Hello,

We are a start-up of five people who photograph crops and river banks for farmers and water boards. We need a small electric unmanned aeroplane, flown by radio and autopilot. Four should be with our first pilots within a year, then four a year. We expect changes after the first season, so money tied up in tooling would hurt. Please aim for about €4,000 each, parts and assembly, without the camera.

The camera weighs 350 g, fits in 75 × 48 × 50 mm and hangs from four M3 screws on a 40 mm square. It looks straight down and needs a clear view 35 mm across. It takes 14.8 V at up to 2 A and a trigger signal. Our flight controller has M3 holes on a 30.5 mm square.

Each flight lasts 12 minutes. Our chargers suit 14.8 V packs; plan for 650 W at full throttle. A pack must change without tools. A switch on the transmitter must stop the propulsion and leave the steering alive.

There is no runway. We launch with a ground bungee that pulls 150 N at its full stretch of 8 m and ends in a ring of 2.5 mm wire. Nobody should be near a turning propeller. It lands on grass, sinking at up to 1 m/s, and must be able to do so again ten minutes later. We fly in dry weather, from 0 to 40 °C.

Ready to fly without the camera it should weigh 2.45 kg. Our launch lane allows a span of 2.2 m. Taken apart, every piece must lie on a car's load floor of 1.1 × 0.8 m.

Regards,
Marit

---

**What the bungee and the grass ask for**

The bungee stores ½ × 150 N × 8 m = 600 J. If a little under 60% reaches the aircraft, 350 J bring 3.1 kg to 15 m/s. I want 1.3 times the stall speed at release, so it must stall below 11.5 m/s. With a lift coefficient of 1.05 that takes 30.5 N / (0.61 × 11.5² × 1.05) = 0.36 m² of wing. I take 0.37 m² over a span of 2.0 m: chords of 211 mm at the root and 165 mm at the tip, with upturned winglets.

My other load cases are a 6 g pull-up, a landing at 1 m/s (½ × 3.1 kg × 1² = 1.6 J) and steering at 25 m/s.

**Where propellers survive a belly landing**

A propeller in the nose would strike the grass and stand in the bungee's way. One behind the pod has its shaft only 48 mm above the ground, so any disc over 96 mm across hits it. One on a mast above the tail, with the disc area of two 7 inch propellers, puts its shaft about 155 mm above the pod's centre line. At an estimated 18 N of thrust that is 2.8 N m nose-down, more than the tail can trim.

So I use two 7 × 4 inch three-blade pushers, each in a nacelle on one blade of a V-tail. The fins rise at 32.5°, and their spars carry the motors too, which saves separate masts. The discs clear the ground by about 49 mm when it stands level and 35 mm when it rocks back on its tail skid, the pod by at least 15 mm and each other by 35 mm. The shafts point forward and 5° down, so the thrust line passes only 28 mm above the pod's centre line at the balance point.

At 650 W each motor draws 22 A. A 2807 outrunner of 1,300 rpm/V gives 0.0073 N m per ampere: 0.15 N m at the 20 A it holds for good, 0.25 N m at 34 A. Full throttle is therefore for the climb only.

**Skins without moulds**

Glass laminate would be lighter, but a set of moulds for pod, wings and tail can't pay at four aircraft a year, and the first change would scrap it. I sinter the shells in PA12 with skins of 0.8 to 1 mm and the ribs, sockets and hinge lugs grown in. Pod and wings each come in two lengths, glued.

The nacelles sit far aft, where weight costs most. A 0.8 mm nylon barrel of 0.08 m² would weigh about 65 g; formed ASA skins of 0.35 mm weigh about 30 g, over a printed frame that servo and motor need anyway. Both cowl halves come off one tool; the cones need a second.

Inside the pod, two 3 mm birch rails, 58 mm apart, carry trays and frames, all laser-cut. They take the battery's and the wing's loads, so the thin skin doesn't have to.

**Wing spar and joiner**

At 6 g a wing panel lifts 81 N and its own weight takes back 23 N. The remaining 58 N act 0.49 m outside the rail: 28 N m. The 13.8/12 mm carbon joiner has a section modulus of 110 mm³, hence about 257 MPa. Past the joiner's end the 15/14 mm spar carries 48 N × 0.36 m over 80 mm³, about 216 MPa. I will proof-load the first wing.

Nylon shrinks in the cold and carbon doesn't. Over 413 mm and 20 K that is about 0.8 mm, so each shell is glued to the spar at the seam alone, slides elsewhere, and has 2 mm of end play.

**Steering**

All four surfaces use the same 10 mm servo: 0.32 N m at stall, a third of that for good. A 10 mm arm on a 20 mm horn doubles it to 0.64 and 0.21 N m. An aileron has 0.024 m² behind its hinge. Even the full dynamic pressure at 25 m/s (383 Pa) at half its 35 mm chord asks 0.16 N m. A ruddervator asks about 0.08 N m.

The ailerons turn ±20° on a 3 mm carbon tube. The ruddervators turn ±25° on a 4 mm aluminium 7075 rod with a flat for the set screws. Reckoned as 3.5 mm round, it sees 76 MPa at servo stall in neutral. At full throw the linkage gives up to 3.7 : 1, hence about 140 MPa; 7075-T6 yields in shear at some 290 MPa. Its drive hides in the nacelle, behind a screwed cover.

**Balance**

With motors aft, the 512 g battery goes as far forward as it can, its front 29 mm behind the nose. It still takes three 23 g steel discs in the nose. The camera hangs 348 mm behind the nose, ahead of the balance point at 427, and shifts it forward by 0.35 × 79 / 3.11 = 9 mm. Taking out the three discs shifts it back by 10 mm. So plywood blanks replace the steel when the camera is in, and the battery stays put.

**Hook and skids**

A 2 mm stainless hook hangs by its shoulders in a keel beam, 140 mm behind the nose. Its 3.2 mm throat opens aft, so the ring drops off when the pull ends, and only then do the motors start.

It lands on two nylon shoes, each on a 50 × 18 × 5 mm polyurethane pad, with a tail skid behind. In a level landing each pad takes about 0.8 J; if its force rises evenly to an estimated 600 N, that squeezes it by 2.7 mm. If one pad takes the whole 1.6 J, the same stiffness gives 3.8 mm of its 5 mm; whether the foam allows that must be worked out from its load curve before release. All three skids are stuck on and peel off when worn.

**Supply, leads and hoses**

The four-cell 5,200 mAh pack plugs into a power board whose inlet lies under the hatch. The board has a 40 A fuse for each motor and separate 5 V regulators for electronics and servos, so cutting the throttles leaves the steering live. A steady 2 A would leave a 2 A fuse no margin, so the camera's outlet has a 3 A fuse, and 22 AWG supply cores to suit its 3 A socket. The leads of motors and tail servos climb through the hollow pylons. The compass sits in the right wing, 172 mm from the centre plane and away from the power leads. Two silicone hoses join the nose ports to the airspeed sensor, within reach under the hatch.

**Building and opening it**

The chassis slides into the pod's front half, the main wing sleeve goes through both, and the rear half closes the pod. The rear sleeve and the fairings follow, then fin spars, pylons, nacelles and fins. Boards go in after that, through hatch and belly opening, and come out the same way. The hatch holds by a tongue, pegs and magnets, and the pack by hook-and-loop straps and a clipped stop. Each wing slides onto its joiners, its leads are plugged in by hand about 45 mm before it is home, and two screws hold it.

**Against the brief**

- Mass without camera: missed. I estimate 2.82 kg against 2.45 kg. Most of the excess is in the printed skins; only laminate would remove it. Marit, can you fly at 2.82 kg, or shall I price laminate with its moulds?
- Span: met, 2.0 m.
- Load floor: met. The pod with its tail is 917 mm long and about 690 mm wide; a wing with its root tabs is about 920 mm long.
- Camera: met for room, view and mounting. 84 × 55 × 60 mm is free, the window is clear over 40 mm, and the 40 mm square and trigger are there. The supply, with its 3 A fuse, is to be tested at a steady 2 A.
- Flight controller: met, 30.5 mm square.
- 14.8 V and 650 W: met for fuses and controllers, 40 A each against 22 A. The motors hold only 20 A each for good, so how long a climb may last is to be tested.
- 12 minutes: to be tested. 80% of 77 Wh allows a mean of 308 W.
- Pack change without tools: met.
- Propulsion switch: provided for; to be tested on the ground, with the propellers off and the throttle lock lifted.
- Nobody near a turning propeller: provided for; to be tested with the propellers off. The motors start after the ring has dropped, but that alone would rest on the pilot's drill. So the flight controller is set to hold both throttles at zero until acceleration and airspeed show that the bungee has let go, and again once the aircraft lies still.
- Bungee: the ring fits, 2.5 mm in 3.2 mm. The hold at 150 N and the release speed are to be tested.
- Landing at 1 m/s, and again: to be tested.
- 0 to 40 °C: met for the wing's end play; motor cooling at 40 °C is to be tested.
- €4,000: not costed; parts and assembly must be priced before release. Printed shells, laser-cut plywood, one cowl tool for both halves and tail pieces shared between left and right serve it.
- Four within a year: not shown; delivery times and hours per aircraft are still to be worked out.

Weak spots: at 12 m/s, full throttle and full load I estimate that trim takes 0.6 of the 0.85 N m that the ruddervators give. Whether the other 0.25 N m is enough to steer with must be settled before release; if not, the ruddervators must grow. The balance point lies only 18 to 25 mm ahead of the estimated neutral point, so it must be checked before the first flight. The battery inlet has no fuse of its own, and a short there could set the pack alight. The pack's plus lead needs one, and that need is missed so far: room for it must still be found in the tight loop of the leads. Its rating is to be worked out so that it outlasts every peak and branch fuse, since the steering hangs on it too. And 69 g of steel fly as ballast whenever the camera stays at home.

The model that follows doesn't have the pack's fuse yet. Its release waits for that fuse, for Marit's answer on the mass, and for the price, the pads' load curve and the steering margin to be worked out.

design.py (build123d, millimetres) builds the pieces and their assembly, and ends with product, the parts list, where each made piece names the folder of its shop programs. Its other words: bodies: what moves as one, the first standing still; joins: how the copies of a body hold; joints: a tree, each at 0 in the pose drawn; loops: pins that close a linkage; cables: drawn only; order: each copy with the way it comes from, and how far; show: about six seconds of the product at work; yearly: how many are made in a year; spec: the ratings, loads, sizes and flows of such a product; drives: what moves each axis; tools: tool points with their payload; balances: it walks, flies, swims or balances. Part 1 of 4:

FILE: design.py
"""Twin-pusher V-tail UAV: sintered nylon shells and vacuum-formed cowls on a plywood chassis and carbon spars.

Airframe pieces have their origin at the nose, on the pod's centre line: x forward, y to the left wing, z up.
Tail pieces lie in the plane of their fin: x forward, y out along the fin, z square to it.
"""

import functools
import math
from collections import namedtuple

from build123d import *


# Shells and sheet
WALL = 0.8  # printed skins and ribs
SWEPT_WALL, SWEPT_NOSE = 0.9, 0.2  # skins with a strongly swept edge, and what that edge has more
END_RIB = 1.2  # ribs that are glued or screwed to
EDGE = 1.0  # trailing edges
GLUE = 0.15  # bond line
PLAY, SLIP = 0.3, 0.4  # on the diameter: printed hinges and pockets; printed seats that are taken apart
REAMED = 0.05  # on the diameter: the pins of the linkages and the bearings that take their push
LEAD_IN, END_CHAMFER = 0.5, 0.3  # on pegs and bores; on rods and tubes
PLY = 3  # plywood

# Mass and balance: 2.82 kg with its wiring. With three trim discs and the bay empty, or with none and the rated payload, it balances at x = -427,
# 18 to 25 ahead of the neutral point: 10 to 13% of the mean chord. Each disc moves that by 3.3.

# Pod
POD_LENGTH, POD_R = 917, 65
NOSE_LENGTH, NOSE_POWER = 316, 0.42  # an ellipse would be 0.5
NOSE_DROOP, NOSE_DROOP_LENGTH = 8, 220
TAIL_R, TAIL_POWER, TAIL_DROOP, TAIL_ROUND = 31, 1.8, 20, 8  # slim and low, 15 clear of the propellers
POD_STATIONS = (0.1, 1, 3, 7, 14, 25, 40, 60, 85, 115, 150, 190, 235, 285, 340, 400, 465, 535, 610, 685, 760, 835, POD_LENGTH)
POD_SEAM, POD_LAP = -465, 8  # two halves to suit the powder bed
POD_HOOPS, HOOP_DEPTH = (-274, -590), 2.2  # stiffening rings
FRAME_RIM, FRAME_TIE, FRAME_POST = 4, 5, 6  # webs in the rear pod that carry the sockets of the fins
HATCH_LINE = ((-40, 45), (-64, 34), (-100, 22.5), (-140, 18), (-175, 21), (-209, 30), (-258, 49), (-299, 65), (-327, 76))  # x, z
HATCH_MOUTH = ((-76, 0), (-86, 23), (-110, 36), (-150, 45), (-190, 47), (-230, 42), (-256, 30), (-269, 0))  # x, y
HATCH_RIM, HATCH_GAP = 1.2, 0.15
HATCH_HEEL, HATCH_TILT = (-62, 35), 2  # the hatch tilts up about its nose by this angle, then draws out aft
HATCH_PEG_X, HATCH_PEG_D, HATCH_PEG_DEPTH = (-140, -262), 3.5, 3.5  # inside the mouth: they centre the hatch and stop it sliding aft
TONGUE_WIDTH, TONGUE_REACH, TONGUE_THICK, TONGUE_GAP = 10, 6, 2.5, 0.6
MAGNET_D, MAGNET_H, MAGNET_X, MAGNET_Y = 6, 3, -277, 7
NOTCH_X, NOTCH_SIZE = -240, (14, 4, 2.5)  # for a finger nail, in the hatch's left edge
BELLY_X, BELLY_SIZE, BELLY_ROUND = -368, (168, 68), 16  # flush cover of the payload bay
BELLY_THICK, BELLY_SKIN, BELLY_LEDGE, BELLY_SCREWS = 2.4, 1, 5, (-291, -445)  # its rim and its field
WINDOW_D, WINDOW_THICK, WINDOW_LEDGE, WINDOW_Z = 44, 1, 2, -59.8  # the payload looks down through this pane, sunk in the cover
INLET_X, INLET_SIZE, INLET_CLOCK = -226, (36, 4), 22  # cooling air for the motor controllers, either side of the keel
SKID_WIDTH, TAIL_SKID = 18, ((-860, 1), (-885, 3), (-908, 3))  # it lands on three skids along the keel; x and height of the last
FRONT_SKID, MAIN_SKID = (-255, 2.7), (-495, 0.3)  # these two ride on foam: x, and how deep the pad's bed lies in the belly
CUSHION_SIZE, SHOE_THICK, SHOE_NOSE, BED_THICK = (50, SKID_WIDTH, 5), 1.2, 15, 2
KEEL_ENDS, KEEL_Z, KEEL_WEB, KEEL_FLANGE = (-100, -281), -45, 1.6, 7  # a beam in the belly carries hook and front skid to two frames
HOOK_X, HOOK_THICK, HOOK_BODY, HOOK_EAR = -140, 2, (16, 10), (5, 4)  # throat of the bungee hook; its length ahead and behind; its shoulders
HOOK_THROAT, HOOK_TOOTH, BUNGEE_NEWTONS = 3.2, 2.6, 150  # a ring of 2.5 wire drops off aft; the bungee pulls five times the weight
PITOT_D, PITOT_BORE, PITOT_SEAT, PITOT_END, PORT_D = 3, 1.5, -3, -66, 2  # flush port in the nose tip
PITOT_NOSE, PITOT_DIP, PITOT_BEND_R = 6, 55, 6  # the tube dips under the battery
STATIC_X, STATIC_LENGTH = -46, 18  # a duct joins two flush static ports, low on the sides of the nose
WEIGHT_X, WEIGHT_D, WEIGHT_H, WEIGHT_SLOT = -11, 38, 33, 5  # trim discs of 23 g in the nose, flatted to pass the battery's gate
WEIGHT_SCREW_Z, WEIGHT_SCREW_LENGTH = 10, 20  # one screw draws them down under a cap
WEIGHT_PLACES, STEEL_DISCS = 4, 3  # steel with the bay empty; a plywood blank takes the place of each that is left out

# Wing. A foil: leading edge, height of the chord, chord, thickness, camber, and how fast it thins aft
Foil = namedtuple("Foil", "lead level chord thick camber fall")
ROOT_Y, TIP_Y = 97, 927
ROOT_FOIL, TIP_FOIL = Foil(-358, 2.5, 211, 25, 7.4, 1.07), Foil(-397, 3, 165, 20, 5.8, 1.07)
CAMBER_AT, ROOM_END, BLUNT_ROOM_END = 0.3, 0.95, 0.98  # shares of the chord; behind the room the trailing edge is solid
WING_SEAM = 510  # two sections to suit the powder bed
INNER_RIBS, OUTER_RIBS = (188, 260, 335, 421, 480), (580, 650, 720, 790, 850)
RIB_SLOT, RIB_WINDOW = 10, (-453, -502)  # lightening holes and cable way
SPAR_X, SPAR_Z, SPAR_D, SPAR_BORE = -438, 9, 15, 14  # roll-wrapped carbon tube out to the seam: 220 MPa at 6 g
OUTER_SPAR_D, OUTER_SPAR_BORE, SPAR_LAP, SPAR_END = 13.8, 12.8, 50, 853  # a lighter tube, glued into it, runs on
# Nylon grows with heat and carbon does not: the shells are glued to the spar at the seam alone, and slide on it at every other rib
SPAR_BOND, ROOT_COLLAR, GROWTH = 20, 12, 2  # glued length each side of the seam; sliding length at the root; end play
JOINER_D, JOINER_BORE, JOINER_REACH = 13.8, 12, 240
REAR_X, REAR_Z, REAR_D, REAR_BORE, REAR_REACH = -515, 7, 7.8, 6, 186  # rear joiner
SPAR_LENGTH, OUTER_SPAR_LENGTH = WING_SEAM - 1 - ROOT_Y - GROWTH, SPAR_END - GROWTH - WING_SEAM + SPAR_LAP
SLEEVE_WALL, SLEEVE_PLAY, COLLAR = 1, 0.2, 6
SLEEVE_LENGTH, SLEEVE_D, REAR_SLEEVE_D = 2 * ROOT_Y - 1, JOINER_D + SLEEVE_PLAY + 2 * SLEEVE_WALL, REAR_D + SLEEVE_PLAY + 2 * SLEEVE_WALL
STOP_LENGTH = 8  # foam plug that centres the joiner, and gives when the wing shrinks in the cold
PEG_X, PEG_D, PEG_LENGTH = -511, 5, 6
TAB_X, TAB_SIZE, TAB_Z, TAB_SCREW_Y, TAB_FLOOR = (-400, -465), (14, 19, 6), 6, 85, 3.5  # root tabs
PLUG_X, PLUG_Z, PLUG_WINDOW, PLUG_HOLE = -490, 9, (24, 9), 9  # the aileron lead's slack tucks in through the window
PLUG_SIZE, SOCKET_SIZE, PLUG_DEPTH = (7.9, 2.6, 14), (10.4, 4.4, 18), 10  # three-pin servo plug and its socket
COMPASS_X, COMPASS_Z, COMPASS_REACH, COMPASS_SIZE = -383, 7, 75, (12, 16, 3)  # in the right wing, 130 from the nearest power lead
CARRIER_SIZE, CARRIER_SCREW = (14.4, 8), 10.5  # the channel that carries it in from the root; its screw lies this far ahead
COMPASS_LOOP = (26, 22, 7, 3)  # its lead's slack lets the wing stand 45 off for plugging in: from the root, reach aft, bend radius, rise
FAIRING_FOOT = 47  # where the fairing would end inside the pod
FAIRING_FLARE, FAIRING_FADE = (60, 70, 17, 37), 0.25  # its growth there: forward, aft, up (twice that at the nose), down; the share of the last that is lost aft
WINGLET_ROWS = (  # y, z, roll, foil
    (TIP_Y, TIP_FOIL.level, 0, TIP_FOIL._replace(level=0)),
    (949, 15, 38, Foil(-417, 0, 152, 22, 3, 1.05)),
    (969, 56, 70, Foil(-440, 0, 142, 24, 1, 1)),
    (986, 101, 90, Foil(-462, 0, 130, 28, 0, 1)),
)

# Ailerons
AILERON_IN, AILERON_OUT, AILERON_X, AILERON_LIP = 197, 885, -531, 3  # the skin ends this far ahead of the hinge
AILERON_RANGE, COVE_GAP, END_GAP = 20, 0.6, 1
KEEPER_REACH, KEEPER_WIDTH, KEEPER_THICK, PILOT_D = 6, 6, 2, 1.7  # a tab on the hinge rod, screwed to the root rib; the rod draws out by it
HINGE_ROD_D, HINGE_ROD_BORE, HINGE_ROD_Y, HINGE_ROD_LENGTH = 3, 2, ROOT_Y - KEEPER_THICK, 800
LUG_Y, LUG_WIDTH, LUG_R = (335, 480, 650, 790), 4, 2.6
REAMED_LUG_Y = LUG_Y[1]  # the bearing next to the horn
HORN_Y, HORN_ROOT = 455, ((-4, 2), (-20, 0))  # top corners of the horn's root, from the hinge
AILERON_VENT, SPIGOT_VENT, RUDDER_VENT = (11, 4), (8, 3), (20, 6)  # the powder runs out here

# Tail
FIN_ANGLE, FIN_ROOT, FIN_TIP = 32.5, 177, 399
FIN_ROOT_FOIL, FIN_TIP_FOIL = Foil(-671, 0, 202, 21, 0, 0.7), Foil(-779, 0, 131, 19, 0, 0.7)
FIN_CAP_ROWS = ((0, 0, 0), (3, 2, 3), (5, 7, 10))  # rise, loss at each end of the chord, loss of thickness
FIN_CAP_ROOM = ((-1, 5, 3), (2.4, 5, 5), (4.1, 10, 11))  # its hollow likewise
FIN_RIBS, FIN_CAP_PEGS, FIN_MAGNET_X = (185, 204, 270, 335), (-797, -875), -843  # the cap lifts off to free the torque rod
STRAKE_Y, STRAKE_SLOPE = 80, 0.22  # from there in, the pylon's leading edge sweeps further forward
FIN_SPAR_X, FIN_SPAR_D, FIN_SPAR_BORE, FIN_SPAR_END = -785, 8, 7, 338
FIN_PIN_X, FIN_PIN_D, FIN_PIN_BORE, FIN_PIN_END = -700, 5, 4, 207
SOCKET_FLOOR = 10  # spar and pin start this far from the pod's centre line
DUCT_X, DUCT_SIZE = -742, (28, 12)  # cable way from pod to nacelle
RUDDER_IN, RUDDER_OUT, RUDDER_X_IN, RUDDER_X_OUT, RUDDER_LIP = 213, 388, -838, -854, 4
RUDDER_RANGE, RUDDER_RIBS = 25, (280, 335)
HUB_FLATS, HUB_LENGTH, HUB_START = 11, 7, 90  # a hexagon bonded in the root; its set screw bears square on the flat; from the nacelle's axis
TORQUE_ROD_D, TORQUE_ROD_FLAT, TORQUE_ROD_TAIL, TORQUE_ROD_TOP = 4, 0.5, 8, 102  # hidden drive; its ends from the nacelle's axis
ROD_SPIGOT_D, ROD_SPIGOT_LENGTH, PIVOT_BORE, PIVOT_PROUD = 2.9, 8, 3, 2.5  # a carbon tube carries the rod on, and stands out of the fin's tip
ROD_CLEAR = 5.2  # the rod runs in the nacelle and the fin's tip alone, and passes free through the fin's root
NACELLE_Y = 126
NACELLE_ROWS = ((-619, 45), (-635, 48), (-675, 50.7), (-745, 52.5), (-815, 51), (-870, 47))  # x, radius
NACELLE_FRONT, CONE_R = NACELLE_ROWS[0]
NACELLE_END, NACELLE_END_R = -880, 38
COWL_SHEET, COWL_WALL = 0.5, 0.35  # each nacelle is skinned by two formed halves that meet in the fin's plane
CONE_SHEET, CONE_WALL = 0.6, 0.4
LAND, LAND_WIDTH, TAIL_RING = COWL_WALL + GLUE, 4, 11  # the frame under the skin: its depth, the glued width at each edge and at the tail
NACELLE_HOOPS, NACELLE_HOOP_R = (FIN_PIN_X, FIN_SPAR_X), 48.5
CONE_TIP, CONE_TIP_R, CONE_BELLY = -547, 6, (-590, 30.5)
SLIT_X, SLIT_SIZE, SLIT_CLOCK = -567, (32, 1.2), 23  # cooling slit, below the fin's plane on the inner side
ACCESS_X, ACCESS_D, ACCESS_PITCH, ACCESS_CLOCK = -795, 50, 24, -11  # three merged holes open on servo, pushrod and lever
ACCESS_SIZE, ACCESS_SCREW_PITCH = (116, 58), 108  # the cover that lies over them
INTAKE_X, INTAKE_SIZE = -834, (40, 20, 6)  # a sunk ramp in it feeds air to the motor

# Propulsion
PROP_X, PROP_D, PROP_PITCH, PROP_PHASE = -899, 178, 102, 25
THRUST_ANGLE = 5
PROP_HUB_D, PROP_HUB_H = 14, 7
BLADE_ROWS = ((5, 8, 3.5), (14, 12, 3), (28, 19, 2.4), (45, 20, 2), (62, 17, 1.6), (77, 12.5, 1.2), (PROP_D / 2 - 0.2, 8, 0.8))  # radius, chord, thickness
MOTOR_D, MOTOR_H, MOTOR_BASE_D, MOTOR_BASE_H = 34, 20.5, 29, 3.5  # outrunner 2807
STATOR_D, STATOR_H, SHAFT_D, SHAFT_LENGTH, MOTOR_PCD = 28, 7, 5, 16, 19
MOTOR_X = PROP_X + PROP_HUB_H / 2 + MOTOR_H
FIREWALL_THICK, FIREWALL_HUB = 2, 30  # flat aluminium, right in any of its three places: every screw clamps metal to metal
RECESS_R, FIREWALL_PCD, FIREWALL_PLAY, FIREWALL_CLOCK = 33, 56, 0.6, -30
FIREWALL_ARM, BOOT_R, BOOT_CLOCK = 8, 19, 45  # the motor leads and the cooling air pass between three arms
ESC_SIZE, ESC_X, ESC_Z = (50, 26, 10), -250, -17  # under the hatch: near the battery, and forward to balance the tail

# Servos and linkages
SERVO_SIZE, SERVO_OFFSET, SERVO_NECK = (27, 27, 10), 8, 4  # case; its middle from the output; its face from the arm
SERVO_LUG, SERVO_LUG_Y, SERVO_RANGE = (33, 5, 1.6), 9, 60
BOX_SIZE, BOX_SCREWS, COVER_THICK = (42, 28.2), ((17.3, -3), (-17.3, -3)), 1
BOX_POCKETS = ((-13.3, -6.2), (10.6, 13.3))  # lightening pockets each side of the servo
GUSSET_Y, GUSSET_TOE = (-5, 10), 3  # two gussets tie a tail servo's box to the spar's tube: from the box's middle; their height at its ends
PAD_SIZE, PAD_ROOM = (20, 20, 1), 0.7  # foam under the servo, squeezed 30% by the cover
WING_SERVO_X, TAIL_SERVO_REACH, TAIL_SERVO_DROP, ARM_SLOT = -468, 60, 11, (30, 8)
ARM_R, HORN_R, ARM_THICK, PIN_D = 10, 20, 1.5, 1.6  # 2 : 1
PIN_HOLE = round(PIN_D + REAMED, 2)
CLEVIS_LENGTH, CLEVIS_FORK, CLEVIS_SIZE, PIN_GRIP = 18, 11, (4, 4.6), 0.015
PUSHROD_D, PUSHROD_THREAD, PUSHROD_GRIP = 2, 9, 5.5  # M2
LEVER_ROOT_R, LEVER_HUB_R, LEVER_HUB_H, LEVER_BORE, HORN_TIP_R = 6, 5.5, 8, 4.05, 2.6
LEVER_SCREW_Z = 4  # beside the arm, facing the access cover

# Chassis and avionics
DECK_Z, BOARD_DECK_Z = -21, 17  # tops of the trays; the board tray is the roof of the payload bay
RAIL_Y, RAIL_LOW, RAIL_SILL, RAIL_HIGH, RAIL_END = 29, -30, -12, 23, -527  # inner face; the rails are low beside the battery
NOSE_FRAME_X, BATTERY_FRAME_X, SKID_FRAME_X, MAIN_FRAME_X = -60, -196, -270, -458  # front faces
KEEL_PLATE_TOP, KEEL_POST, KEEL_TENON = -41, 11, (-55, -45)  # a plate over the main skid bears on the main frame and the rear joiner
BATTERY_TRAY_ENDS, BOARD_TRAY_X, AVIONICS_TRAY_X = (-45, SKID_FRAME_X), (-249, -401), -402
TRAY_TABS, BOARD_TABS, TRAY_TAB, SLOT_PLAY = (-80, -136, -180, -232, -416, -444), (-262, -348, -390), 14, 0.2
SLOT = PLY + SLOT_PLAY
RAIL_NOSE, RAIL_TAIL, RAIL_RAMP = (-21, RAIL_SILL), (-4, 18), (-215, -245)  # the rails in the nose frame and the main frame, and their rise
RAIL_WINDOWS = ((-246, -278, -8, 9), (-294, -344, -19, 10), (-352, -404, -19, 10), (-411, -451, -15, -5), (-468, -503, 2, 12))  # front, rear, low, high
CHORD_TOP = RAIL_WINDOWS[2][2]
SHELF_SIZE, SHELF_X, SHELF_BAR, NOSE_FRAME_TOP = (28, 32), -56, (11, 62), 16  # the shelf bridges the battery's nose
NOSE_FRAME_R, NOSE_GATE, NOSE_EAR_Y, HOSE_NOTCH = 40, 45, 28, (8, 16)  # the battery slides through the nose frame
NAV_SIZE, AIRSPEED_SIZE, NIPPLE_Z = (32, 32, 10), (20, 20, 12), (3, 9)  # total and static pressure
BUMPER_SIZE, BUMPER_DROP = (20, 20, 3), 4  # foam on the cap of the trim discs: the battery's front stop
BATTERY_SIZE = (138, 43, 33)  # 4S 5200 mAh; right forward with or without the rated payload, 40, 60 or 80 aft for a nose-heavy one
BATTERY_X = WEIGHT_X - (WEIGHT_PLACES + 1) * PLY - BUMPER_SIZE[2] - BATTERY_SIZE[0] / 2
RUNG_PITCH, RUNG_WINDOW, RUNG_COUNT = 20, (12, 34), 11  # a stop clips into this ladder behind the pack, the spare ahead of it when it lies aft
STOP_FACE, STOP_HEEL, STOP_HEIGHT, STOP_WALL, STOP_LEG, STOP_BARB = 10.8, 8, 12, 1.2, 3.6, 0.7  # its ends from the window's middle
STOP_X = BATTERY_X - (BATTERY_SIZE[0] + SLIP) / 2 - STOP_FACE
FINGER_SLOT, HOSE_GATE = (-55, -95, 26), (-85, -109, 22)  # front, rear, and width over the hose joints; inner edge where the hoses come up
STRAP_X, STRAP_WIDTH, STRAP_THICK, STRAP_SLOTS = (-123, -153), 16, 1, ((-113, -132), (-141, -193), (-202, -238))
PAYLOAD_X, PAYLOAD_SIZE, PAYLOAD_POSTS_APART = -348, (102, 56), (92, 42)  # near the centre of gravity; 84 x 55 x 60 is free under the plate
PAYLOAD_HOLES, PAYLOAD_SOCKET_SIZE, PAYLOAD_SOCKET_X = 40, (12.4, 5.8, 10), -286  # square pattern for the payload; its supply and trigger
BOARD_X, BOARD_SIZE, BOARD_CORNER, BOARD_HOLES = -295, (88, 50, 1.6), 3, (80, 42)  # power board; its inlet lies under the open hatch
STANDOFF_H, STANDOFF_STUD, STANDOFF_THREAD = 6, 6, 4.5
VOLTS, WATTS, PEAK_AMPS = 14.8, 650, 34  # four cells; both motors at full throttle; the most that one motor takes
XT60_SIZE, XT60_NOSE, XT60_PITCH, XT60_PIN_HOLE = (15.5, 8.4), (13.8, 6.8, 7.7), 7.2, 2.7  # XT60 connector
XT60_PADS, XT60_HEEL, XT60_BODY, XT60_OUT_Y = 9, 1.8, 10, 8.4  # its pins from the board's end
XT90_SIZE, XT90_NOSE, XT90_PITCH, XT90_PIN_HOLE = (20.8, 10.3), (18.6, 8.2, 10.5), 10.9, 3.8  # XT90 connector
XT90_PADS, XT90_HEEL, XT90_REACH, XT90_GRIP = 11, 2.5, 24.6, 20  # its pins from the board's end; heel and mouth from the pins; the plug's body
PLUG_GRIP = 0.04  # plugs hold by their sprung contacts
FC_X, FC_SIZE, FC_HOLES, GROMMET_LIP = -426, (38, 38, 1.6), 30.5, 1.2  # 30.5 mm flight controller pattern
RADIO_X, RECEIVER_SIZE, RADIO_SIZE = -160, (24, 14, 5), (40, 20, 9)  # one on the outside of each rail
AERIAL_SIZE, AERIAL_X, AERIAL_Z = (45, 7, 1), -100, (RAIL_LOW + RAIL_SILL) / 2  # stuck to the outside of each rail
HOSE_D, NIPPLE_LENGTH, FC_PLUG_H, RAIL_PLUG_AT, PAYLOAD_PLUG_AT = 4, 6, 9, (-16, 18), (-28, 20)
AIRSPEED_X, AIRSPEED_Z = -165, 1  # on an ear of the right rail, under the open hatch
HOSE_BEND, HOSE_WAYS = 8, (((-72, 0, -27), (-89, -26, -27), (-100, -26, 1), (-124, -27, 1), (-140, -35, 1)),  # corners on the way of the total pressure
                           ((-80, 0, -33), (-99, -26, -33), (-109, -26, -8), (-121, -41, -4), (-138, -41, 1)))  # and of the static pressure
CORE_D, PAYLOAD_D, SUPPLY_D, PHASE_D, POWER_D = 1.1, 1.6, 1.8, 3, 3.5  # over the insulation: signals 26 AWG, payload supply 22 AWG, servo supply 20 AWG, phases 16 AWG, controllers' supply 14 AWG
TIE_X, TIE_WIDTH, TIE_THICK = -396, 2.5, 1  # holds the motor leads to the rail
WASHER_THICK = 0.5
M3_CLEAR, M3_SUNK, M3_INSERT, M25_INSERT, INSERT_LENGTH, SET_SCREW_LENGTH = 3.4, 6.8, 4, 3.5, 4, 4


# ---------------------------------------------------------------- outer bodies
def pod_ring(x):
    """Height of the centre, and radius, of the pod at x."""
    aft = -x
    nose = 1 - (1 - min(aft, NOSE_LENGTH) / NOSE_LENGTH) ** 2
    tail = max(aft - NOSE_LENGTH, 0) / (POD_LENGTH - NOSE_LENGTH)
    droop = NOSE_DROOP * max(1 - aft / NOSE_DROOP_LENGTH, 0) ** 2 + TAIL_DROOP * (max(POD_SEAM - x, 0) / (POD_LENGTH + POD_SEAM)) ** 2
    return -droop, POD_R * nose**NOSE_POWER - (POD_R - TAIL_R) * tail**TAIL_POWER


def keel(x):
    level, radius = pod_ring(x)
    return level - radius


@functools.cache
def pod_body(inset=0.0):
    """The pod as a solid, inset from its skin."""
    with BuildPart() as body:
        for aft in POD_STATIONS:
            level, radius = pod_ring(-aft)
            slope = math.atan((pod_ring(-aft - 0.01)[1] - radius) / 0.01)
            x = -aft - inset * math.sin(slope) if aft < POD_LENGTH else inset - aft
            with BuildSketch(Plane((x, 0, level), x_dir=(0, 0, -1), z_dir=(1, 0, 0))):
                Circle(max(radius - inset * math.cos(slope), 1))
        loft()
        if 0 <= inset <= WALL:
            fillet(body.faces().sort_by(Axis.X)[0].edges(), TAIL_ROUND - inset)
    return body.part


def between(a, b, share):
    return Foil(*(p + (q - p) * share for p, q in zip(a, b)))


def wing_foil(y):
    return between(ROOT_FOIL, TIP_FOIL, (y - ROOT_Y) / (TIP_Y - ROOT_Y))


def fin_foil(y):
    return between(FIN_ROOT_FOIL, FIN_TIP_FOIL, (y - FIN_ROOT) / (FIN_TIP - FIN_ROOT))


def pylon_foil(y):
    foil, strake = fin_foil(y), STRAKE_SLOPE * (STRAKE_Y - y)
    return foil._replace(lead=foil.lead + strake, chord=foil.chord + strake)


def swept_room(foil):
    """The foil from which the room behind a strongly swept edge is inset."""
    return foil._replace(lead=foil.lead - SWEPT_NOSE, chord=foil.chord - SWEPT_NOSE)


def heights(foil, x):
    """Height of the mean line, and half the thickness, at x."""
    u = min(max((foil.lead - x) / foil.chord, 0), 1)
    crest = 0.5 / (0.5 + foil.fall)
    half = foil.thick / 2 * math.sqrt(u / crest) * ((1 - u) / (1 - crest)) ** foil.fall + EDGE / 2 * u
    return foil.level + foil.camber * (1 - ((u - CAMBER_AT) / (CAMBER_AT if u < CAMBER_AT else 1 - CAMBER_AT)) ** 2), half


def on_foil(foil, turn):
    """A point of the outline and its outward normal: turn is 0 at the leading edge, 1 at the upper trailing edge, -1 at the lower."""
    def point(t):
        x = foil.lead - foil.chord * t * t
        mean, half = heights(foil, x)
        return Vector(x, mean + math.copysign(half, t))

    along = point(min(turn + 0.01, 1)) - point(max(turn - 0.01, -1))
    return point(turn), Vector(along.Y, -along.X).normalized()


def foil_curve(foil, first, last, inset=0.0, count=24):
    """A stretch of the outline, inset from the skin; its points lie closer at the ends."""
    steps = [0, 0.15, 0.45, *range(1, count), count - 0.45, count - 0.15, count]
    spots = [on_foil(foil, first + (last - first) * step / count) for step in steps]
    return Edge.make_spline([p - n * inset for p, n in spots], parameters=steps)


def across(y):
    """The plane of a section at y: its x is forward, its y is up."""
    return Plane.XZ.offset(-y)


def foil_end(foil, inset):
    """The turn at which the skin ends, or the room inside it."""
    return math.sqrt(ROOM_END if foil.fall >= 1 else BLUNT_ROOM_END) if inset else 1


def foil_section(plane, foil, inset=0.0):
    end = foil_end(foil, inset)
    with BuildSketch(plane) as section:
        with BuildLine():
            skin = foil_curve(foil, end, -end, inset)
            add(skin)
            Line(skin @ 1, skin @ 0)
        make_face()
    return section.sketch


def flap_section(plane, foil, hinge_x, inset=0.0):
    """The part of a foil behind a hinge, with a round nose about the hinge."""
    start, end = math.sqrt((foil.lead - hinge_x) / foil.chord), foil_end(foil, inset)
    mean, half = heights(foil, hinge_x)
    with BuildSketch(plane) as section:
        with BuildLine():
            upper, lower = foil_curve(foil, start, end, inset, 6), foil_curve(foil, -end, -start, inset, 6)
            add([upper, lower])
            Line(upper @ 1, lower @ 0)
            ThreePointArc(lower @ 1, (hinge_x + half - inset, mean), upper @ 0)
        make_face()
    return section.sketch


def panel(foil_at, start, end, inset=0.0):
    """A straight-tapered piece of wing or fin, or the room inside it."""
    with BuildPart() as body:
        loft([foil_section(across(y), foil_at(y), inset) for y in (start, end)], ruled=True)
    return body.part


def flap(foil_at, hinge_at, start, end, inset=0.0):
    """A control surface, or the room inside it."""
    with BuildPart() as body:
        loft([flap_section(across(y), foil_at(y), hinge_at(y), inset) for y in (start, end)], ruled=True)
    return body.part


def cove(foil_at, hinge_at, start, end, lip, grow=0.0):
    """What a fixed surface leaves free for its control surface."""
    with BuildPart() as cut:
        for y in (start - grow, end + grow):
            mean, half = heights(foil_at(y), hinge_at(y))
            with BuildSketch(across(y)), Locations((hinge_at(y), mean)):
                Circle(half + COVE_GAP + grow)
        loft(ruled=True)
        for y in (start - grow, end + grow):
            with BuildSketch(across(y)), Locations((hinge_at(y) + lip + grow, 0)):
                Rectangle(100, 60, align=(Align.MAX, Align.CENTER))
        loft(ruled=True)
    return cut.part


def aileron_hinge(y):
    return AILERON_X


def rudder_hinge(y):
    return RUDDER_X_IN + (RUDDER_X_OUT - RUDDER_X_IN) * (y - RUDDER_IN) / (RUDDER_OUT - RUDDER_IN)


def fairing_section(y, inset=0.0):
    """The root foil, flared on its way in to the pod."""
    share = (max(ROOT_Y - y - 1.5 * inset, 0) / (ROOT_Y - FAIRING_FOOT)) ** 2
    forward, aft, up, down = (share * flare for flare in FAIRING_FLARE)
    end = math.sqrt(ROOM_END + (1 - ROOM_END) * min(2 * share, 1)) if inset else 1
    points = []
    for k in range(25):
        turn = end * (1 - k / 12)
        p, n = on_foil(ROOT_FOIL, turn)
        points.append(p - n * inset + Vector(n.X * forward * (n.X > 0) - 0.4 * aft * turn**2, n.Y * (up * (1 + (1 - turn) ** 4) if n.Y > 0 else down * (1 - FAIRING_FADE * turn**2))))
    slopes = [points[1] - points[0], *[(after - before) / 2 for before, after in zip(points, points[2:])], points[-1] - points[-2]]
    with BuildSketch(across(y)) as section:
        with BuildLine():
            add([Edge.make_spline(points[k:k + 9], [slopes[k], slopes[k + 8]], parameters=list(range(9)), scale=False) for k in (0, 8, 16)])  # top, nose, underside
            reach, taper = Vector(-0.75 * aft - 0.3, 0), Vector(0, 0.04 * aft)  # round cap behind the trailing edge
            Bezier(points[-1], points[-1] + reach + taper, points[0] + reach - taper, points[0])
        make_face()
    return section.sketch


def fairing_body(inset=0.0):
    outer = ROOT_Y - (END_RIB if inset else 0)
    with BuildPart() as body:
        loft([fairing_section(outer + (FAIRING_FOOT - inset - outer) * k / 7, inset) for k in range(8)])
    return body.part


def winglet_body(inset=0.0):
    with BuildPart() as body:
        loft([foil_section(Plane(Pos(0, y, z) * Rot(90 + roll, 0, 0)), swept_room(foil) if inset else foil, inset) for y, z, roll, foil in WINGLET_ROWS])
        if inset:
            split(bisect_by=across(TIP_Y + inset), keep=Keep.BOTTOM)
            split(bisect_by=Plane.XY.offset(WINGLET_ROWS[-1][1] - inset), keep=Keep.BOTTOM)
    return body.part


def nacelle_line(grow=0.0):
    """The nacelle's outline from its mouth to its tail, as x and radius."""
    with BuildLine() as line:
        side = Spline(*[(x, r + grow) for x, r in NACELLE_ROWS])
        TangentArc(side @ 1, (NACELLE_END - grow, NACELLE_END_R), tangent=side % 1)
    return line.wire()


def nacelle_radius(x):
    line = nacelle_line()
    return min((line @ (k / 500) for k in range(501)), key=lambda point: abs(point.X - x)).Y


@functools.cache
def nacelle_body(grow=0.0):
    """The nacelle as a solid about the x axis."""
    with BuildPart() as body:
        with BuildSketch(Plane.XZ):
            with BuildLine():
                add(nacelle_line(grow))
                Polyline((NACELLE_END - grow, NACELLE_END_R), (NACELLE_END - grow, 0), (NACELLE_FRONT, 0), (NACELLE_FRONT, CONE_R + grow))
            make_face()
        revolve(axis=Axis.X)
    return body.part


def cone_line(inset=0.0):
    """The cone's outline from its base to its tip, as x and radius."""
    less = inset * math.hypot(1, (CONE_R - CONE_TIP_R) / (CONE_TIP - NACELLE_FRONT))
    return Edge.make_three_point_arc(*[(x, r - less) for x, r in ((NACELLE_FRONT, CONE_R), CONE_BELLY, (CONE_TIP, CONE_TIP_R))])


def hatch_curve():
    return Edge.make_spline([Vector(x, z) for x, z in HATCH_LINE])


def mouth_curve():
    return Edge.make_spline([Vector(x, y) for x, y in (*HATCH_MOUTH, *[(x, -y) for x, y in HATCH_MOUTH[-2:0:-1]])], periodic=True)


def hatch_zone(lift):
    """All that lies over the hatch's seat, raised by lift."""
    with BuildPart() as zone:
        with BuildSketch(Plane.XZ):
            with BuildLine():
                seat = Spline(*[(x, z + lift) for x, z in HATCH_LINE])
                Polyline(seat @ 1, (HATCH_LINE[-1][0], 2 * POD_R), (HATCH_LINE[0][0], 2 * POD_R), seat @ 0)
            make_face()
        extrude(amount=2 * POD_R, both=True)
    return zone.part


# ---------------------------------------------------------------- places
def skid_bed(x, depth):
    """The place of a skid's foam pad, along the keel; z points into the pod."""
    return Pos(x, 0, keel(x) + depth) * Rot(0, math.degrees(math.atan(keel(x - 0.5) - keel(x + 0.5))), 0)


FRONT_BED, MAIN_BED = skid_bed(*FRONT_SKID), skid_bed(*MAIN_SKID)
DATUM = round(-(FRONT_BED * Pos(-CUSHION_SIZE[0] / 2, 0, -CUSHION_SIZE[2] - SHOE_THICK)).position.Z, 1)  # centre line over the floor
AIRFRAME = Pos(0, 0, DATUM)
SIDES = {"left": 1, "right": -1}
FINS = {"left": Rot(FIN_ANGLE, 0, 0), "right": Rot(180 - FIN_ANGLE, 0, 0)}
NACELLES = {side: fin * Pos(0, NACELLE_Y, 0) for side, fin in FINS.items()}
AFT = Rot(0, -90, 0)  # z points aft
UPSIDE_DOWN = Rot(180, 0, 0)
ON_EDGE = Rot(90, 0, 0)  # a flat piece stands along x
CROSSWISE = Plane.YZ.location  # a flat piece stands across the pod
OUTWARD = Rot(-90, 0, 0)  # z points along y
# Long shells lie across the diagonal of the powder bed, and are drawn so
POD_NEST = Rot(0, 0, 45) * Rot(0, -40, 0)
WING_NEST = Rot(45, 0, 0)

AILERON_Z = round(heights(wing_foil(HORN_Y), AILERON_X)[0], 1)
RUDDER_SWEEP = math.degrees(math.atan2(RUDDER_X_IN - RUDDER_X_OUT, RUDDER_OUT - RUDDER_IN))
RUDDER_AXIS = Pos(rudder_hinge(NACELLE_Y), NACELLE_Y, 0) * Rot(0, 0, RUDDER_SWEEP)  # y runs along the hinge, from the nacelle's axis
PIVOT_TOP = round((FIN_TIP - NACELLE_Y) / math.cos(math.radians(RUDDER_SWEEP))) + PIVOT_PROUD
TORQUE_ROD_LENGTH, TORQUE_FLAT_LENGTH = TORQUE_ROD_TAIL + TORQUE_ROD_TOP + ROD_SPIGOT_LENGTH, TORQUE_ROD_TAIL + HUB_START + HUB_LENGTH + 1
SPIGOT_R = pod_ring(POD_SEAM)[1] - WALL - GLUE
HUB = RUDDER_AXIS * Pos(0, HUB_START + HUB_LENGTH, 0) * ON_EDGE  # its outer face; z points inboard, -y at the rod's flat
TO_FLAT = Rot(90, 0, 0)  # on hub and lever: z points out along the set screw
SEATS = {side: Pos(MOTOR_X, 0, 0) * fin.inverse() * Rot(0, THRUST_ANGLE, 0) * fin * AFT * Rot(0, 0, FIREWALL_CLOCK) for side, fin in FINS.items()}  # of the motors, in their nacelles
SEAM_HOLES = [  # through the seams of the cowls, under pylon and fin: x, outboard or inboard, diameter
    *[(x, hand, diameter + 1) for x, diameter in ((FIN_PIN_X, FIN_PIN_D), (FIN_SPAR_X, FIN_SPAR_D)) for hand in (1, -1)],
    *[(DUCT_X + way * 5, -1, DUCT_SIZE[1] + 1) for way in (1, -1)], (round(rudder_hinge(FIN_ROOT), 1), 1, TORQUE_ROD_D + 2),
]
ACCESS = Rot(ACCESS_CLOCK + 180, 0, 0)  # in the nacelle: z points out through the access cover
ACCESS_HOLES = [ACCESS * Pos(ACCESS_X + k * ACCESS_PITCH, 0, POD_R) for k in (-1, 0, 1)]
ACCESS_SCREWS = [ACCESS * Pos(x, 0, round(nacelle_radius(x) + WALL + 0.4, 1)) for x in (ACCESS_X + way * ACCESS_SCREW_PITCH / 2 for way in (1, -1))]
CARRIER = Pos(COMPASS_X, -ROOT_Y, COMPASS_Z)  # in the root face of the right wing
CARRIER_HEAD = CARRIER * Pos(CARRIER_SCREW, 0, -1) * OUTWARD  # at its screw; z points inboard
FIN_MAGNET = Pos(FIN_MAGNET_X, FIN_TIP, 0) * OUTWARD
BOX_TOP = SERVO_SIZE[2] / 2 + PAD_ROOM + WALL
BOX_AT = (-SERVO_OFFSET, -SERVO_NECK - BOX_SIZE[1] / 2)  # middle of the servo box, from the output


def underside(x, y):
    mean, half = heights(wing_foil(y), x)
    return mean - half


def wing_bay():
    """Place of a left wing servo's output, such that its cover lies flush."""
    x, y, reach = WING_SERVO_X + BOX_AT[0], HORN_Y + BOX_AT[1], BOX_SIZE[0] / 2
    tilt = math.degrees(math.atan2(underside(x - reach, y) - underside(x + reach, y), 2 * reach))
    return Pos(WING_SERVO_X, HORN_Y, underside(WING_SERVO_X, y) + COVER_THICK + SERVO_SIZE[2] / 2) * Rot(0, tilt, 0)


class Linkage:
    """Servo, arm, pushrod and horn, square at neutral. hinge and servo are places whose y is the axis; hand is -1 if the servo lies toward +y."""

    def __init__(self, hinge, servo, hand=1):
        output = (hinge.inverse() * servo).position
        self.lean = math.degrees(math.atan2(output.Z, output.X) + math.asin((HORN_R - ARM_R) / output.length))
        self.length = math.sqrt(output.length**2 - (HORN_R - ARM_R) ** 2)
        self.horn_pin = (HORN_R * math.sin(math.radians(self.lean)), -HORN_R * math.cos(math.radians(self.lean)))
        flip = Rot(0 if hand > 0 else 180, 0, 0)
        self.hinge, self.case = hinge, servo * flip
        self.arm = hinge * Pos(output) * Rot(0, -self.lean, 0) * Rot(0, 0, 0 if hand > 0 else 180)
        self.box = servo * Pos(BOX_AT[0], hand * BOX_AT[1], 0) * Rot(0, 0, 0 if hand > 0 else 180)
        self.cover = self.box * Pos(0, 0, -SERVO_SIZE[2] / 2 - COVER_THICK)
        self.rod = hinge * Rot(0, -self.lean, 0) * Pos(0, 0, -HORN_R)
        self.clevises = [self.rod, self.rod * Pos(self.length, 0, 0) * Rot(0, 0, 180)]


AILERON_LINKS = {side: Linkage(Pos(AILERON_X, hand * HORN_Y, AILERON_Z), Pos(0, (hand - 1) * HORN_Y, 0) * wing_bay(), hand) for side, hand in SIDES.items()}
RUDDER_LINKS = {side: Linkage(fin * RUDDER_AXIS, fin * RUDDER_AXIS * Pos(TAIL_SERVO_REACH, 0, -TAIL_SERVO_DROP)) for side, fin in FINS.items()}
LINKS = [*AILERON_LINKS.values(), *RUDDER_LINKS.values()]


def pushrod_length(link):
    return round(link.length - 2 * (CLEVIS_LENGTH - PUSHROD_GRIP))


def hatch_seat(x, y):
    """A place on the hatch's seat, with z square to it."""
    curve = hatch_curve()
    share = min((k / 400 for k in range(401)), key=lambda t: abs((curve @ t).X - x))
    spot, along = curve @ share, curve % share
    return Plane((spot.X, y, spot.Y), x_dir=(0, 1, 0), z_dir=(along.Y, 0, -along.X)).location


def hatch_pegs():
    """Places at the height of the hatch's seat, just inside the mouth."""
    curve, places = mouth_curve(), []
    for x in HATCH_PEG_X:
        share = min((k / 800 for k in range(400)), key=lambda t: abs((curve @ t).X - x))
        along = curve % share
        spot = curve @ share + Vector(-along.Y, along.X) * (HATCH_PEG_D / 2 + PLAY)
        places += [Pos(spot.X, hand * spot.Y, hatch_seat(spot.X, 0).position.Z) for hand in SIDES.values()]
    return places


def magnet_seats():
    return [hatch_seat(MAGNET_X, hand * MAGNET_Y) for hand in SIDES.values()]


def belly_seats():
    """Places of the belly cover's screws on the skin, with z pointing out."""
    return [Plane((x, 0, -pod_ring(x)[1]), x_dir=(0, 1, 0), z_dir=(pod_ring(x - 0.5)[1] - pod_ring(x + 0.5)[1], 0, -1)).location for x in BELLY_SCREWS]


def polar(radius, count, start=0):
    return [Pos(radius * math.cos(math.radians(a)), radius * math.sin(math.radians(a))) for a in (start + 360 / count * k for k in range(count))]


def corners(x, length, width):
    return [Pos(x + a * length / 2, b * width / 2) for a in (1, -1) for b in (1, -1)]


FROM_BASE = (Align.CENTER, Align.CENTER, Align.MIN)
FROM_TOP = (Align.CENTER, Align.CENTER, Align.MAX)
MOTOR_HOLES = polar(MOTOR_PCD / 2, 4)
FIREWALL_HOLES = polar(FIREWALL_PCD / 2, 3)
BOARD_POSTS = corners(BOARD_X, *BOARD_HOLES)
FC_POSTS = corners(FC_X, FC_HOLES, FC_HOLES)
PAYLOAD_POSTS = corners(PAYLOAD_X, *PAYLOAD_POSTS_APART)
PAYLOAD_Z = BOARD_DECK_Z - PLY - STANDOFF_H - PLY  # underside of the plate
PITOT_Z, WEIGHT_Z = pod_ring(0)[0], round(pod_ring(WEIGHT_X)[0], 1)
WEIGHT_INSERT = Pos(WEIGHT_X, 0, WEIGHT_Z + WEIGHT_SCREW_Z) * AFT
HOOK_Z = round(keel(HOOK_X - HOOK_BODY[1]) - HOOK_THROAT / 2 - 0.2, 1)  # middle of its throat
TOTAL_Z, STATIC_Z = (DECK_Z - PLY - z for z in NIPPLE_Z)
PITOT_KNEE = PITOT_BEND_R * math.tan(math.radians(PITOT_DIP / 2))  # what a bend takes from each leg
PITOT_SLOPE = (PITOT_Z - TOTAL_Z) / math.sin(math.radians(PITOT_DIP))
PITOT_CORNERS = (PITOT_SEAT - PITOT_NOSE - PITOT_KNEE, PITOT_SEAT - PITOT_NOSE - PITOT_KNEE - PITOT_SLOPE * math.cos(math.radians(PITOT_DIP)))
KEEPERS = [Pos(AILERON_X + KEEPER_REACH, hand * ROOT_Y, AILERON_Z) * Rot(90 * hand, 0, 0) for hand in SIDES.values()]  # at the screw; z points inboard
REAMED_WIDTH = LUG_WIDTH + 2 * END_GAP + 2 * END_RIB  # over the aileron's bearings each side of a lug


def turned(part, place):
    """A piece drawn in another attitude."""
    with BuildPart() as piece:
        with Locations(place):
            add(part)
    return piece.part


def mirrored(part):
    with BuildPart() as piece:
        mirror(part, about=Plane.XZ)
    return piece.part


def bore(place, diameter, depth, lead_in=LEAD_IN):
    """A hole along -z of a place, with a lead-in at its mouth."""
    with BuildPart() as tool:
        with BuildSketch(Plane(place * ON_EDGE)):
            Polygon((0, 1), (diameter / 2 + lead_in, 1), (diameter / 2 + lead_in, 0), (diameter / 2, -lead_in), (diameter / 2, -depth), (0, -depth), align=None)
        revolve(axis=Axis(place))
    return tool.part


def peg(place, diameter, length):
    """A pin along z of a place, with a lead-in at its tip."""
    with BuildPart() as pin:
        Cylinder(diameter / 2, length, align=FROM_BASE)
        chamfer(pin.edges().group_by(Axis.Z)[-1], LEAD_IN)
    return turned(pin.part, place)


# ---------------------------------------------------------------- pod
def hatch_mouth():
    with BuildPart() as mouth:
        with BuildSketch():
            with BuildLine():
                add(mouth_curve())
            make_face()
        extrude(amount=2 * POD_R)
    return mouth.part


def belly_patch(x, size, radius, grow, inset):
    """All that lies outside the inset pod, under a rounded outline on the belly."""
    with BuildPart() as patch:
        with BuildSketch(Plane.XY.offset(-POD_R / 2)), Locations((x, 0)):
            RectangleRounded(size[0] + 2 * grow, size[1] + 2 * grow, radius + grow)
        extrude(amount=-POD_R)
        add(pod_body(inset), mode=Mode.SUBTRACT)
    return patch.part


def belly_opening(shrink=0):
    """The way in under the belly cover, inside its ledge and the lugs of its screws."""
    ledge = BELLY_LEDGE + shrink
    with BuildPart() as opening:
        with BuildSketch(Plane.XY.offset(-POD_R / 2)):
            with Locations((BELLY_X, 0)):
                RectangleRounded(BELLY_SIZE[0] - 2 * ledge, BELLY_SIZE[1] - 2 * ledge, BELLY_ROUND - ledge)
            with Locations(*[(x, 0) for x in BELLY_SCREWS]):
                Circle(M25_INSERT / 2 + 3.5 + shrink, mode=Mode.SUBTRACT)
        extrude(amount=-POD_R)
    return opening.part


def hoop(x):
    """A stiffening ring of the pod, as what it takes from the room."""
    level, radius = pod_ring(x)
    with BuildPart() as ring:
        with BuildSketch(Plane.YZ.offset(x)), Locations((0, level)):
            Circle(2 * POD_R)
            Circle(radius - WALL - HOOP_DEPTH, mode=Mode.SUBTRACT)
        extrude(amount=END_RIB / 2, both=True)
    return ring.part


def weight_seat():
    """A bore with a shoulder and a boss for the trim discs, as what it takes from the room."""
    radius, end = (WEIGHT_D + SLIP) / 2, WEIGHT_X - (WEIGHT_PLACES - 0.5) * PLY
    with BuildPart() as seat:
        with BuildSketch(Plane.XZ), Locations((0, WEIGHT_Z)):
            Polygon((WEIGHT_X + END_RIB, POD_R), (end, POD_R), (end, radius + LEAD_IN), (end + LEAD_IN, radius), (WEIGHT_X, radius), (WEIGHT_X, radius - 3), (WEIGHT_X + END_RIB, radius - 3), align=None)
        revolve(axis=Axis((0, 0, WEIGHT_Z), (1, 0, 0)))
        with Locations(WEIGHT_INSERT):
            Cylinder(M3_INSERT / 2 + 2.2, -WEIGHT_X, align=FROM_TOP)
    return seat.part

def hook_outline(grow=0.0):
    """The bungee hook's shank and shoulders, as x and z."""
    (ahead, behind), (ear, deep) = HOOK_BODY, HOOK_EAR
    top, sole = KEEL_Z - GLUE, HOOK_Z - HOOK_THROAT / 2 - HOOK_TOOTH
    with BuildSketch() as outline, Locations((HOOK_X + (ahead - behind) / 2, top + grow)):
        Rectangle(ahead + behind + 2 * grow, top - sole + 2 * grow, align=(Align.CENTER, Align.MAX))
        Rectangle(ahead + behind + 2 * (ear + grow), deep + 2 * grow, align=(Align.CENTER, Align.MAX))
    return outline.sketch


def keel_beam():
    """A flanged beam along the belly with the hook's boss and the front skid's bed, as what it takes from the room."""
    (front, rear), (length, width, thick) = KEEL_ENDS, CUSHION_SIZE
    with BuildPart() as beam:
        with Locations(((front + rear) / 2, 0, KEEL_Z - GLUE)):
            Box(front - rear, KEEL_WEB, POD_R, align=FROM_TOP)
            Box(front - rear, KEEL_FLANGE, END_RIB, align=FROM_TOP)
        with Locations((HOOK_X + (HOOK_BODY[0] - HOOK_BODY[1]) / 2, 0, KEEL_Z - GLUE)):
            Box(sum(HOOK_BODY) + 2 * HOOK_EAR[0] + 6, KEEL_FLANGE, POD_R, align=FROM_TOP)
        with Locations(*[(x - PLY / 2, 0, KEEL_Z - GLUE) for x in (BATTERY_FRAME_X, SKID_FRAME_X)]):
            Box(PLY, 2 * KEEL_FLANGE, POD_R, align=FROM_TOP)  # a post under each frame
        with Locations(FRONT_BED * Pos(0, 0, BED_THICK)):
            Box(length + 3, width + 3, BED_THICK + thick, align=FROM_TOP)
    return beam.part


def skid_room(bed):
    length, width, thick = CUSHION_SIZE
    with BuildPart() as room, Locations(bed):
        Box(length + 1, width + 1, thick, align=FROM_TOP)
    return room.part


def make_pod_front():
    pitot, static, static_seat = Pos(0, 0, PITOT_Z) * AFT, Pos(STATIC_X, 0, STATIC_Z), STATIC_X - PITOT_END - STATIC_LENGTH
    pitot_boss, static_boss = PITOT_NOSE - PITOT_SEAT - 0.5, static_seat + 5
    with BuildPart() as room:
        add(pod_body(WALL))
        add(hatch_zone(-HATCH_GAP - HATCH_RIM), mode=Mode.SUBTRACT)  # rim of the hatch
        add(belly_patch(BELLY_X, BELLY_SIZE, BELLY_ROUND, 1.5, BELLY_THICK + 1.2), mode=Mode.SUBTRACT)  # ledge of the belly cover
        add(hoop(POD_HOOPS[0]), mode=Mode.SUBTRACT)
        with BuildSketch(Plane.YZ.offset(NOSE_FRAME_X)):  # a straight seat for the nose frame's edge
            with Locations((0, NOSE_FRAME_TOP)):
                Rectangle(2 * POD_R, 2 * POD_R, align=(Align.CENTER, Align.MAX))
            with Locations((0, pod_ring(NOSE_FRAME_X - PLY / 2)[0])):
                Circle(NOSE_FRAME_R + GLUE, mode=Mode.SUBTRACT)
        extrude(amount=-PLY, mode=Mode.SUBTRACT)
        add(weight_seat(), mode=Mode.SUBTRACT)
        add(keel_beam(), mode=Mode.SUBTRACT)
        with Locations(pitot):
            Cylinder(PITOT_D / 2 + 2, pitot_boss, align=FROM_BASE, mode=Mode.SUBTRACT)
        with Locations(static * OUTWARD):
            Cylinder(PORT_D / 2 + 1.2, 2 * POD_R, mode=Mode.SUBTRACT)
        with Locations(static * AFT):
            Cylinder(PITOT_D / 2 + 1.5, static_boss, align=FROM_BASE, mode=Mode.SUBTRACT)
        with Locations(*magnet_seats()):
            Cylinder(MAGNET_D / 2 + 1.5, MAGNET_H + 1.5, align=FROM_TOP, mode=Mode.SUBTRACT)
    with BuildPart() as pod:
        add(pod_body())
        split(bisect_by=Plane.YZ.offset(POD_SEAM))
        add(room.part, mode=Mode.SUBTRACT)
        add(hatch_zone(-HATCH_GAP), mode=Mode.SUBTRACT)
        add(hatch_mouth(), mode=Mode.SUBTRACT)
        with Locations(*[seat * Pos(0, 0, -HATCH_GAP - MAGNET_H) for seat in magnet_seats()]):
            Cylinder(MAGNET_D / 2 + GLUE, MAGNET_H + 1, align=FROM_BASE, mode=Mode.SUBTRACT)
        with Locations(*[seat * Pos(0, 0, -1) for seat in belly_seats()]):
            Cylinder(M25_INSERT / 2 + 2.5, BELLY_THICK + INSERT_LENGTH + 1.5, align=FROM_TOP)
        add(belly_patch(BELLY_X, BELLY_SIZE, BELLY_ROUND, SLIP, BELLY_THICK), mode=Mode.SUBTRACT)
        add(belly_opening(), mode=Mode.SUBTRACT)
        with Locations(*belly_seats()):
            Cylinder(M25_INSERT / 2, 12, align=FROM_TOP, mode=Mode.SUBTRACT)
        add(bore(pitot * Pos(0, 0, pitot_boss), PITOT_D + GLUE, pitot_boss + PITOT_SEAT), mode=Mode.SUBTRACT)
        with Locations(pitot):
            Cylinder(PORT_D / 2, pitot_boss, mode=Mode.SUBTRACT)  # pitot port
        add(bore(static * AFT * Pos(0, 0, static_boss), PITOT_D + GLUE, static_boss - static_seat), mode=Mode.SUBTRACT)
        with Locations(static * OUTWARD):
            Cylinder(PORT_D / 2, 2 * POD_R, mode=Mode.SUBTRACT)  # static ports
        with Locations(static * AFT):
            Cylinder(PITOT_BORE / 2, static_boss, align=FROM_BASE, mode=Mode.SUBTRACT)
        with Locations(WEIGHT_INSERT):
            Cylinder(M3_INSERT / 2, WEIGHT_SCREW_LENGTH - WEIGHT_PLACES * PLY - 2, align=FROM_TOP, mode=Mode.SUBTRACT)
        add(skid_room(FRONT_BED), mode=Mode.SUBTRACT)
        with BuildSketch(Plane.XZ):
            add(hook_outline(GLUE))
        extrude(amount=HOOK_THICK / 2 + GLUE, both=True, mode=Mode.SUBTRACT)
        with Locations(Pos(SPAR_X, 0, SPAR_Z) * OUTWARD):
            Cylinder(SLEEVE_D / 2 + GLUE, 3 * POD_R, mode=Mode.SUBTRACT)
        with Locations(CARRIER * OUTWARD):
            Cylinder(PLUG_HOLE / 2, ROOT_Y, align=FROM_BASE, mode=Mode.SUBTRACT)  # compass lead
        for hand in SIDES.values():
            with BuildSketch(Plane(Rot(hand * INLET_CLOCK, 0, 0) * Pos(INLET_X, 0, -pod_ring(INLET_X)[1]))):
                SlotOverall(*INLET_SIZE)
            extrude(amount=4, both=True, mode=Mode.SUBTRACT)
    return turned(pod.part, POD_NEST)


def pylon_frame(x, diameter):
    """A web across the pod with a socket for each fin's spar or pin, as what it takes from the room."""
    level, radius = pod_ring(x)
    with BuildSketch() as windows:
        with Locations((0, level)):
            Circle(radius - WALL - FRAME_RIM)
        high = diameter / 2 + 3
        rise, run = 2 * POD_R * math.sin(math.radians(FIN_ANGLE)), 2 * POD_R * math.cos(math.radians(FIN_ANGLE))
        Polygon((0, high), (-run, high + rise), (-run, -FRAME_TIE), (run, -FRAME_TIE), (run, high + rise), align=None, mode=Mode.SUBTRACT)
        Rectangle(FRAME_POST, 2 * POD_R, align=(Align.CENTER, Align.MAX), mode=Mode.SUBTRACT)
        fillet(windows.vertices(), 3)
    with BuildPart() as frame:
        with BuildSketch(Plane.YZ.offset(x)):
            Circle(2 * POD_R)
            add(windows.sketch, mode=Mode.SUBTRACT)
        extrude(amount=END_RIB / 2, both=True)
        with Locations(*[fin * Pos(x, SOCKET_FLOOR - END_RIB, 0) * OUTWARD for fin in FINS.values()]):
            Cylinder(diameter / 2 + GLUE + 1, POD_R, align=FROM_BASE)
    return frame.part


def make_pod_rear():
    with BuildPart() as room:
        add(pod_body(WALL))
        add(hoop(POD_HOOPS[1]), mode=Mode.SUBTRACT)
        add(pylon_frame(FIN_PIN_X, FIN_PIN_D), mode=Mode.SUBTRACT)
        add(pylon_frame(FIN_SPAR_X, FIN_SPAR_D), mode=Mode.SUBTRACT)
    with BuildPart() as pod:
        add(pod_body())
        split(bisect_by=Plane.YZ.offset(POD_SEAM), keep=Keep.BOTTOM)
        add(room.part, mode=Mode.SUBTRACT)
        with BuildSketch(Plane.XZ):  # spigot
            front, inside, root = POD_SEAM + POD_LAP, SPIGOT_R - 1.2, SPIGOT_R + WALL / 2
            Polygon((front, inside), (front, SPIGOT_R - 0.4), (front - 1, SPIGOT_R), (POD_SEAM - 0.5, SPIGOT_R), (POD_SEAM - 0.5, root), (POD_SEAM - 3, root), (POD_SEAM - 3, inside), align=None)
        revolve(axis=Axis.X)
        with Locations(MAIN_BED):
            Box(CUSHION_SIZE[0] + 2, SKID_WIDTH, BED_THICK, align=FROM_BASE)
        add(skid_room(MAIN_BED), mode=Mode.SUBTRACT)
        with Locations(Pos(REAR_X, 0, REAR_Z) * OUTWARD):
            Cylinder(REAR_SLEEVE_D / 2 + GLUE, 3 * POD_R, mode=Mode.SUBTRACT)
        with Locations(Pos(PLUG_X, 0, PLUG_Z) * OUTWARD):
            Cylinder(PLUG_HOLE / 2, 3 * POD_R, mode=Mode.SUBTRACT)  # aileron leads
        for fin in FINS.values():
            with BuildSketch(Plane(fin * across(SOCKET_FLOOR).location)):
                add(tail_ways())
            extrude(amount=-POD_R, mode=Mode.SUBTRACT)
        with BuildSketch(Plane.YZ.offset(-POD_LENGTH)), Locations((0, -TAIL_DROOP)):
            with GridLocations(1, 9, 1, 3):
                SlotOverall(28, 4)  # air outlet
        extrude(amount=2 * WALL, both=True, mode=Mode.SUBTRACT)
    return turned(pod.part, POD_NEST)


def tail_ways(duct=True):
    """Holes for a fin's spar and pin, and the cable way between them."""
    with BuildSketch() as ways:
        for x, diameter in ((FIN_SPAR_X, FIN_SPAR_D), (FIN_PIN_X, FIN_PIN_D)):
            with Locations((x, 0)):
                Circle(diameter / 2 + GLUE)
        if duct:
            with Locations((DUCT_X, 0)):
                SlotOverall(*DUCT_SIZE)
    return ways.sketch


def make_hatch():
    nose = HATCH_MOUTH[0][0]
    sill = hatch_seat(nose, 0).position.Z - HATCH_GAP - HATCH_RIM - TONGUE_GAP
    length, depth, height = NOTCH_SIZE
    notch = hatch_seat(NOTCH_X, math.sqrt(pod_ring(NOTCH_X)[1] ** 2 - hatch_seat(NOTCH_X, 0).position.Z ** 2))
    with BuildPart() as room:
        add(hatch_zone(HATCH_RIM))
        add(hatch_mouth())
        add(pod_body(WALL), mode=Mode.INTERSECT)
        with Locations(*magnet_seats()):
            Cylinder(MAGNET_D / 2 + 1.5, 4 * MAGNET_H, align=FROM_BASE, mode=Mode.SUBTRACT)
        with Locations(*hatch_pegs()):
            Cylinder(HATCH_PEG_D / 2 + 1, POD_R, mode=Mode.SUBTRACT)
        with Locations(notch):
            Box(2 * (depth + HATCH_RIM), length + 2 * HATCH_RIM, 2 * (height + HATCH_RIM), mode=Mode.SUBTRACT)
    with BuildPart() as tongue:
        with BuildSketch(Plane.XZ):
            tip, heel = nose + TONGUE_REACH, nose - TONGUE_REACH
            Polygon((tip, sill - LEAD_IN), (tip - 2, sill), (nose - 1.5, sill), (nose - 1.5, POD_R), (heel, POD_R), (heel, sill - TONGUE_THICK), (tip, sill - TONGUE_THICK), align=None)
        extrude(amount=TONGUE_WIDTH / 2, both=True)
        add(pod_body(WALL / 2), mode=Mode.INTERSECT)
    with BuildPart() as hatch:
        add(pod_body())
        add(hatch_zone(0), mode=Mode.INTERSECT)
        add(room.part, mode=Mode.SUBTRACT)
        add(tongue.part)
        add([peg(place * Pos(0, 0, 2) * UPSIDE_DOWN, HATCH_PEG_D, HATCH_PEG_DEPTH + 2) for place in hatch_pegs()])
        with Locations(*[seat * Pos(0, 0, MAGNET_H) for seat in magnet_seats()]):
            Cylinder(MAGNET_D / 2 + GLUE, MAGNET_H + 1, align=FROM_TOP, mode=Mode.SUBTRACT)
        with Locations(notch):
            Box(2 * depth, length, 2 * height, mode=Mode.SUBTRACT)
    return hatch.part


def make_belly_cover():
    pane = Pos(PAYLOAD_X, 0, WINDOW_Z)
    with BuildPart() as field:
        add(belly_opening(1))
        add(pod_body(BELLY_SKIN), mode=Mode.INTERSECT)
    with BuildPart() as cover:
        add(belly_patch(BELLY_X, BELLY_SIZE, BELLY_ROUND, 0, BELLY_THICK))
        add(field.part, mode=Mode.SUBTRACT)
        with Locations(pane * Pos(0, 0, WINDOW_THICK + LEAD_IN)):
            Cylinder(WINDOW_D / 2 + 1.4, 10, align=FROM_TOP)  # collar of the window
        add(pod_body(), mode=Mode.INTERSECT)
        with Locations(pane):
            Cylinder(WINDOW_D / 2 + GLUE, 5, align=FROM_BASE, mode=Mode.SUBTRACT)
            Cylinder(WINDOW_D / 2 - WINDOW_LEDGE, 20, mode=Mode.SUBTRACT)
        with Locations(*belly_seats()):
            CounterSinkHole(1.45, 2.85, 2 * BELLY_THICK, 90)
    return cover.part


def make_window():
    with BuildPart() as pane:
        Cylinder(WINDOW_D / 2, WINDOW_THICK, align=FROM_BASE)
    return pane.part
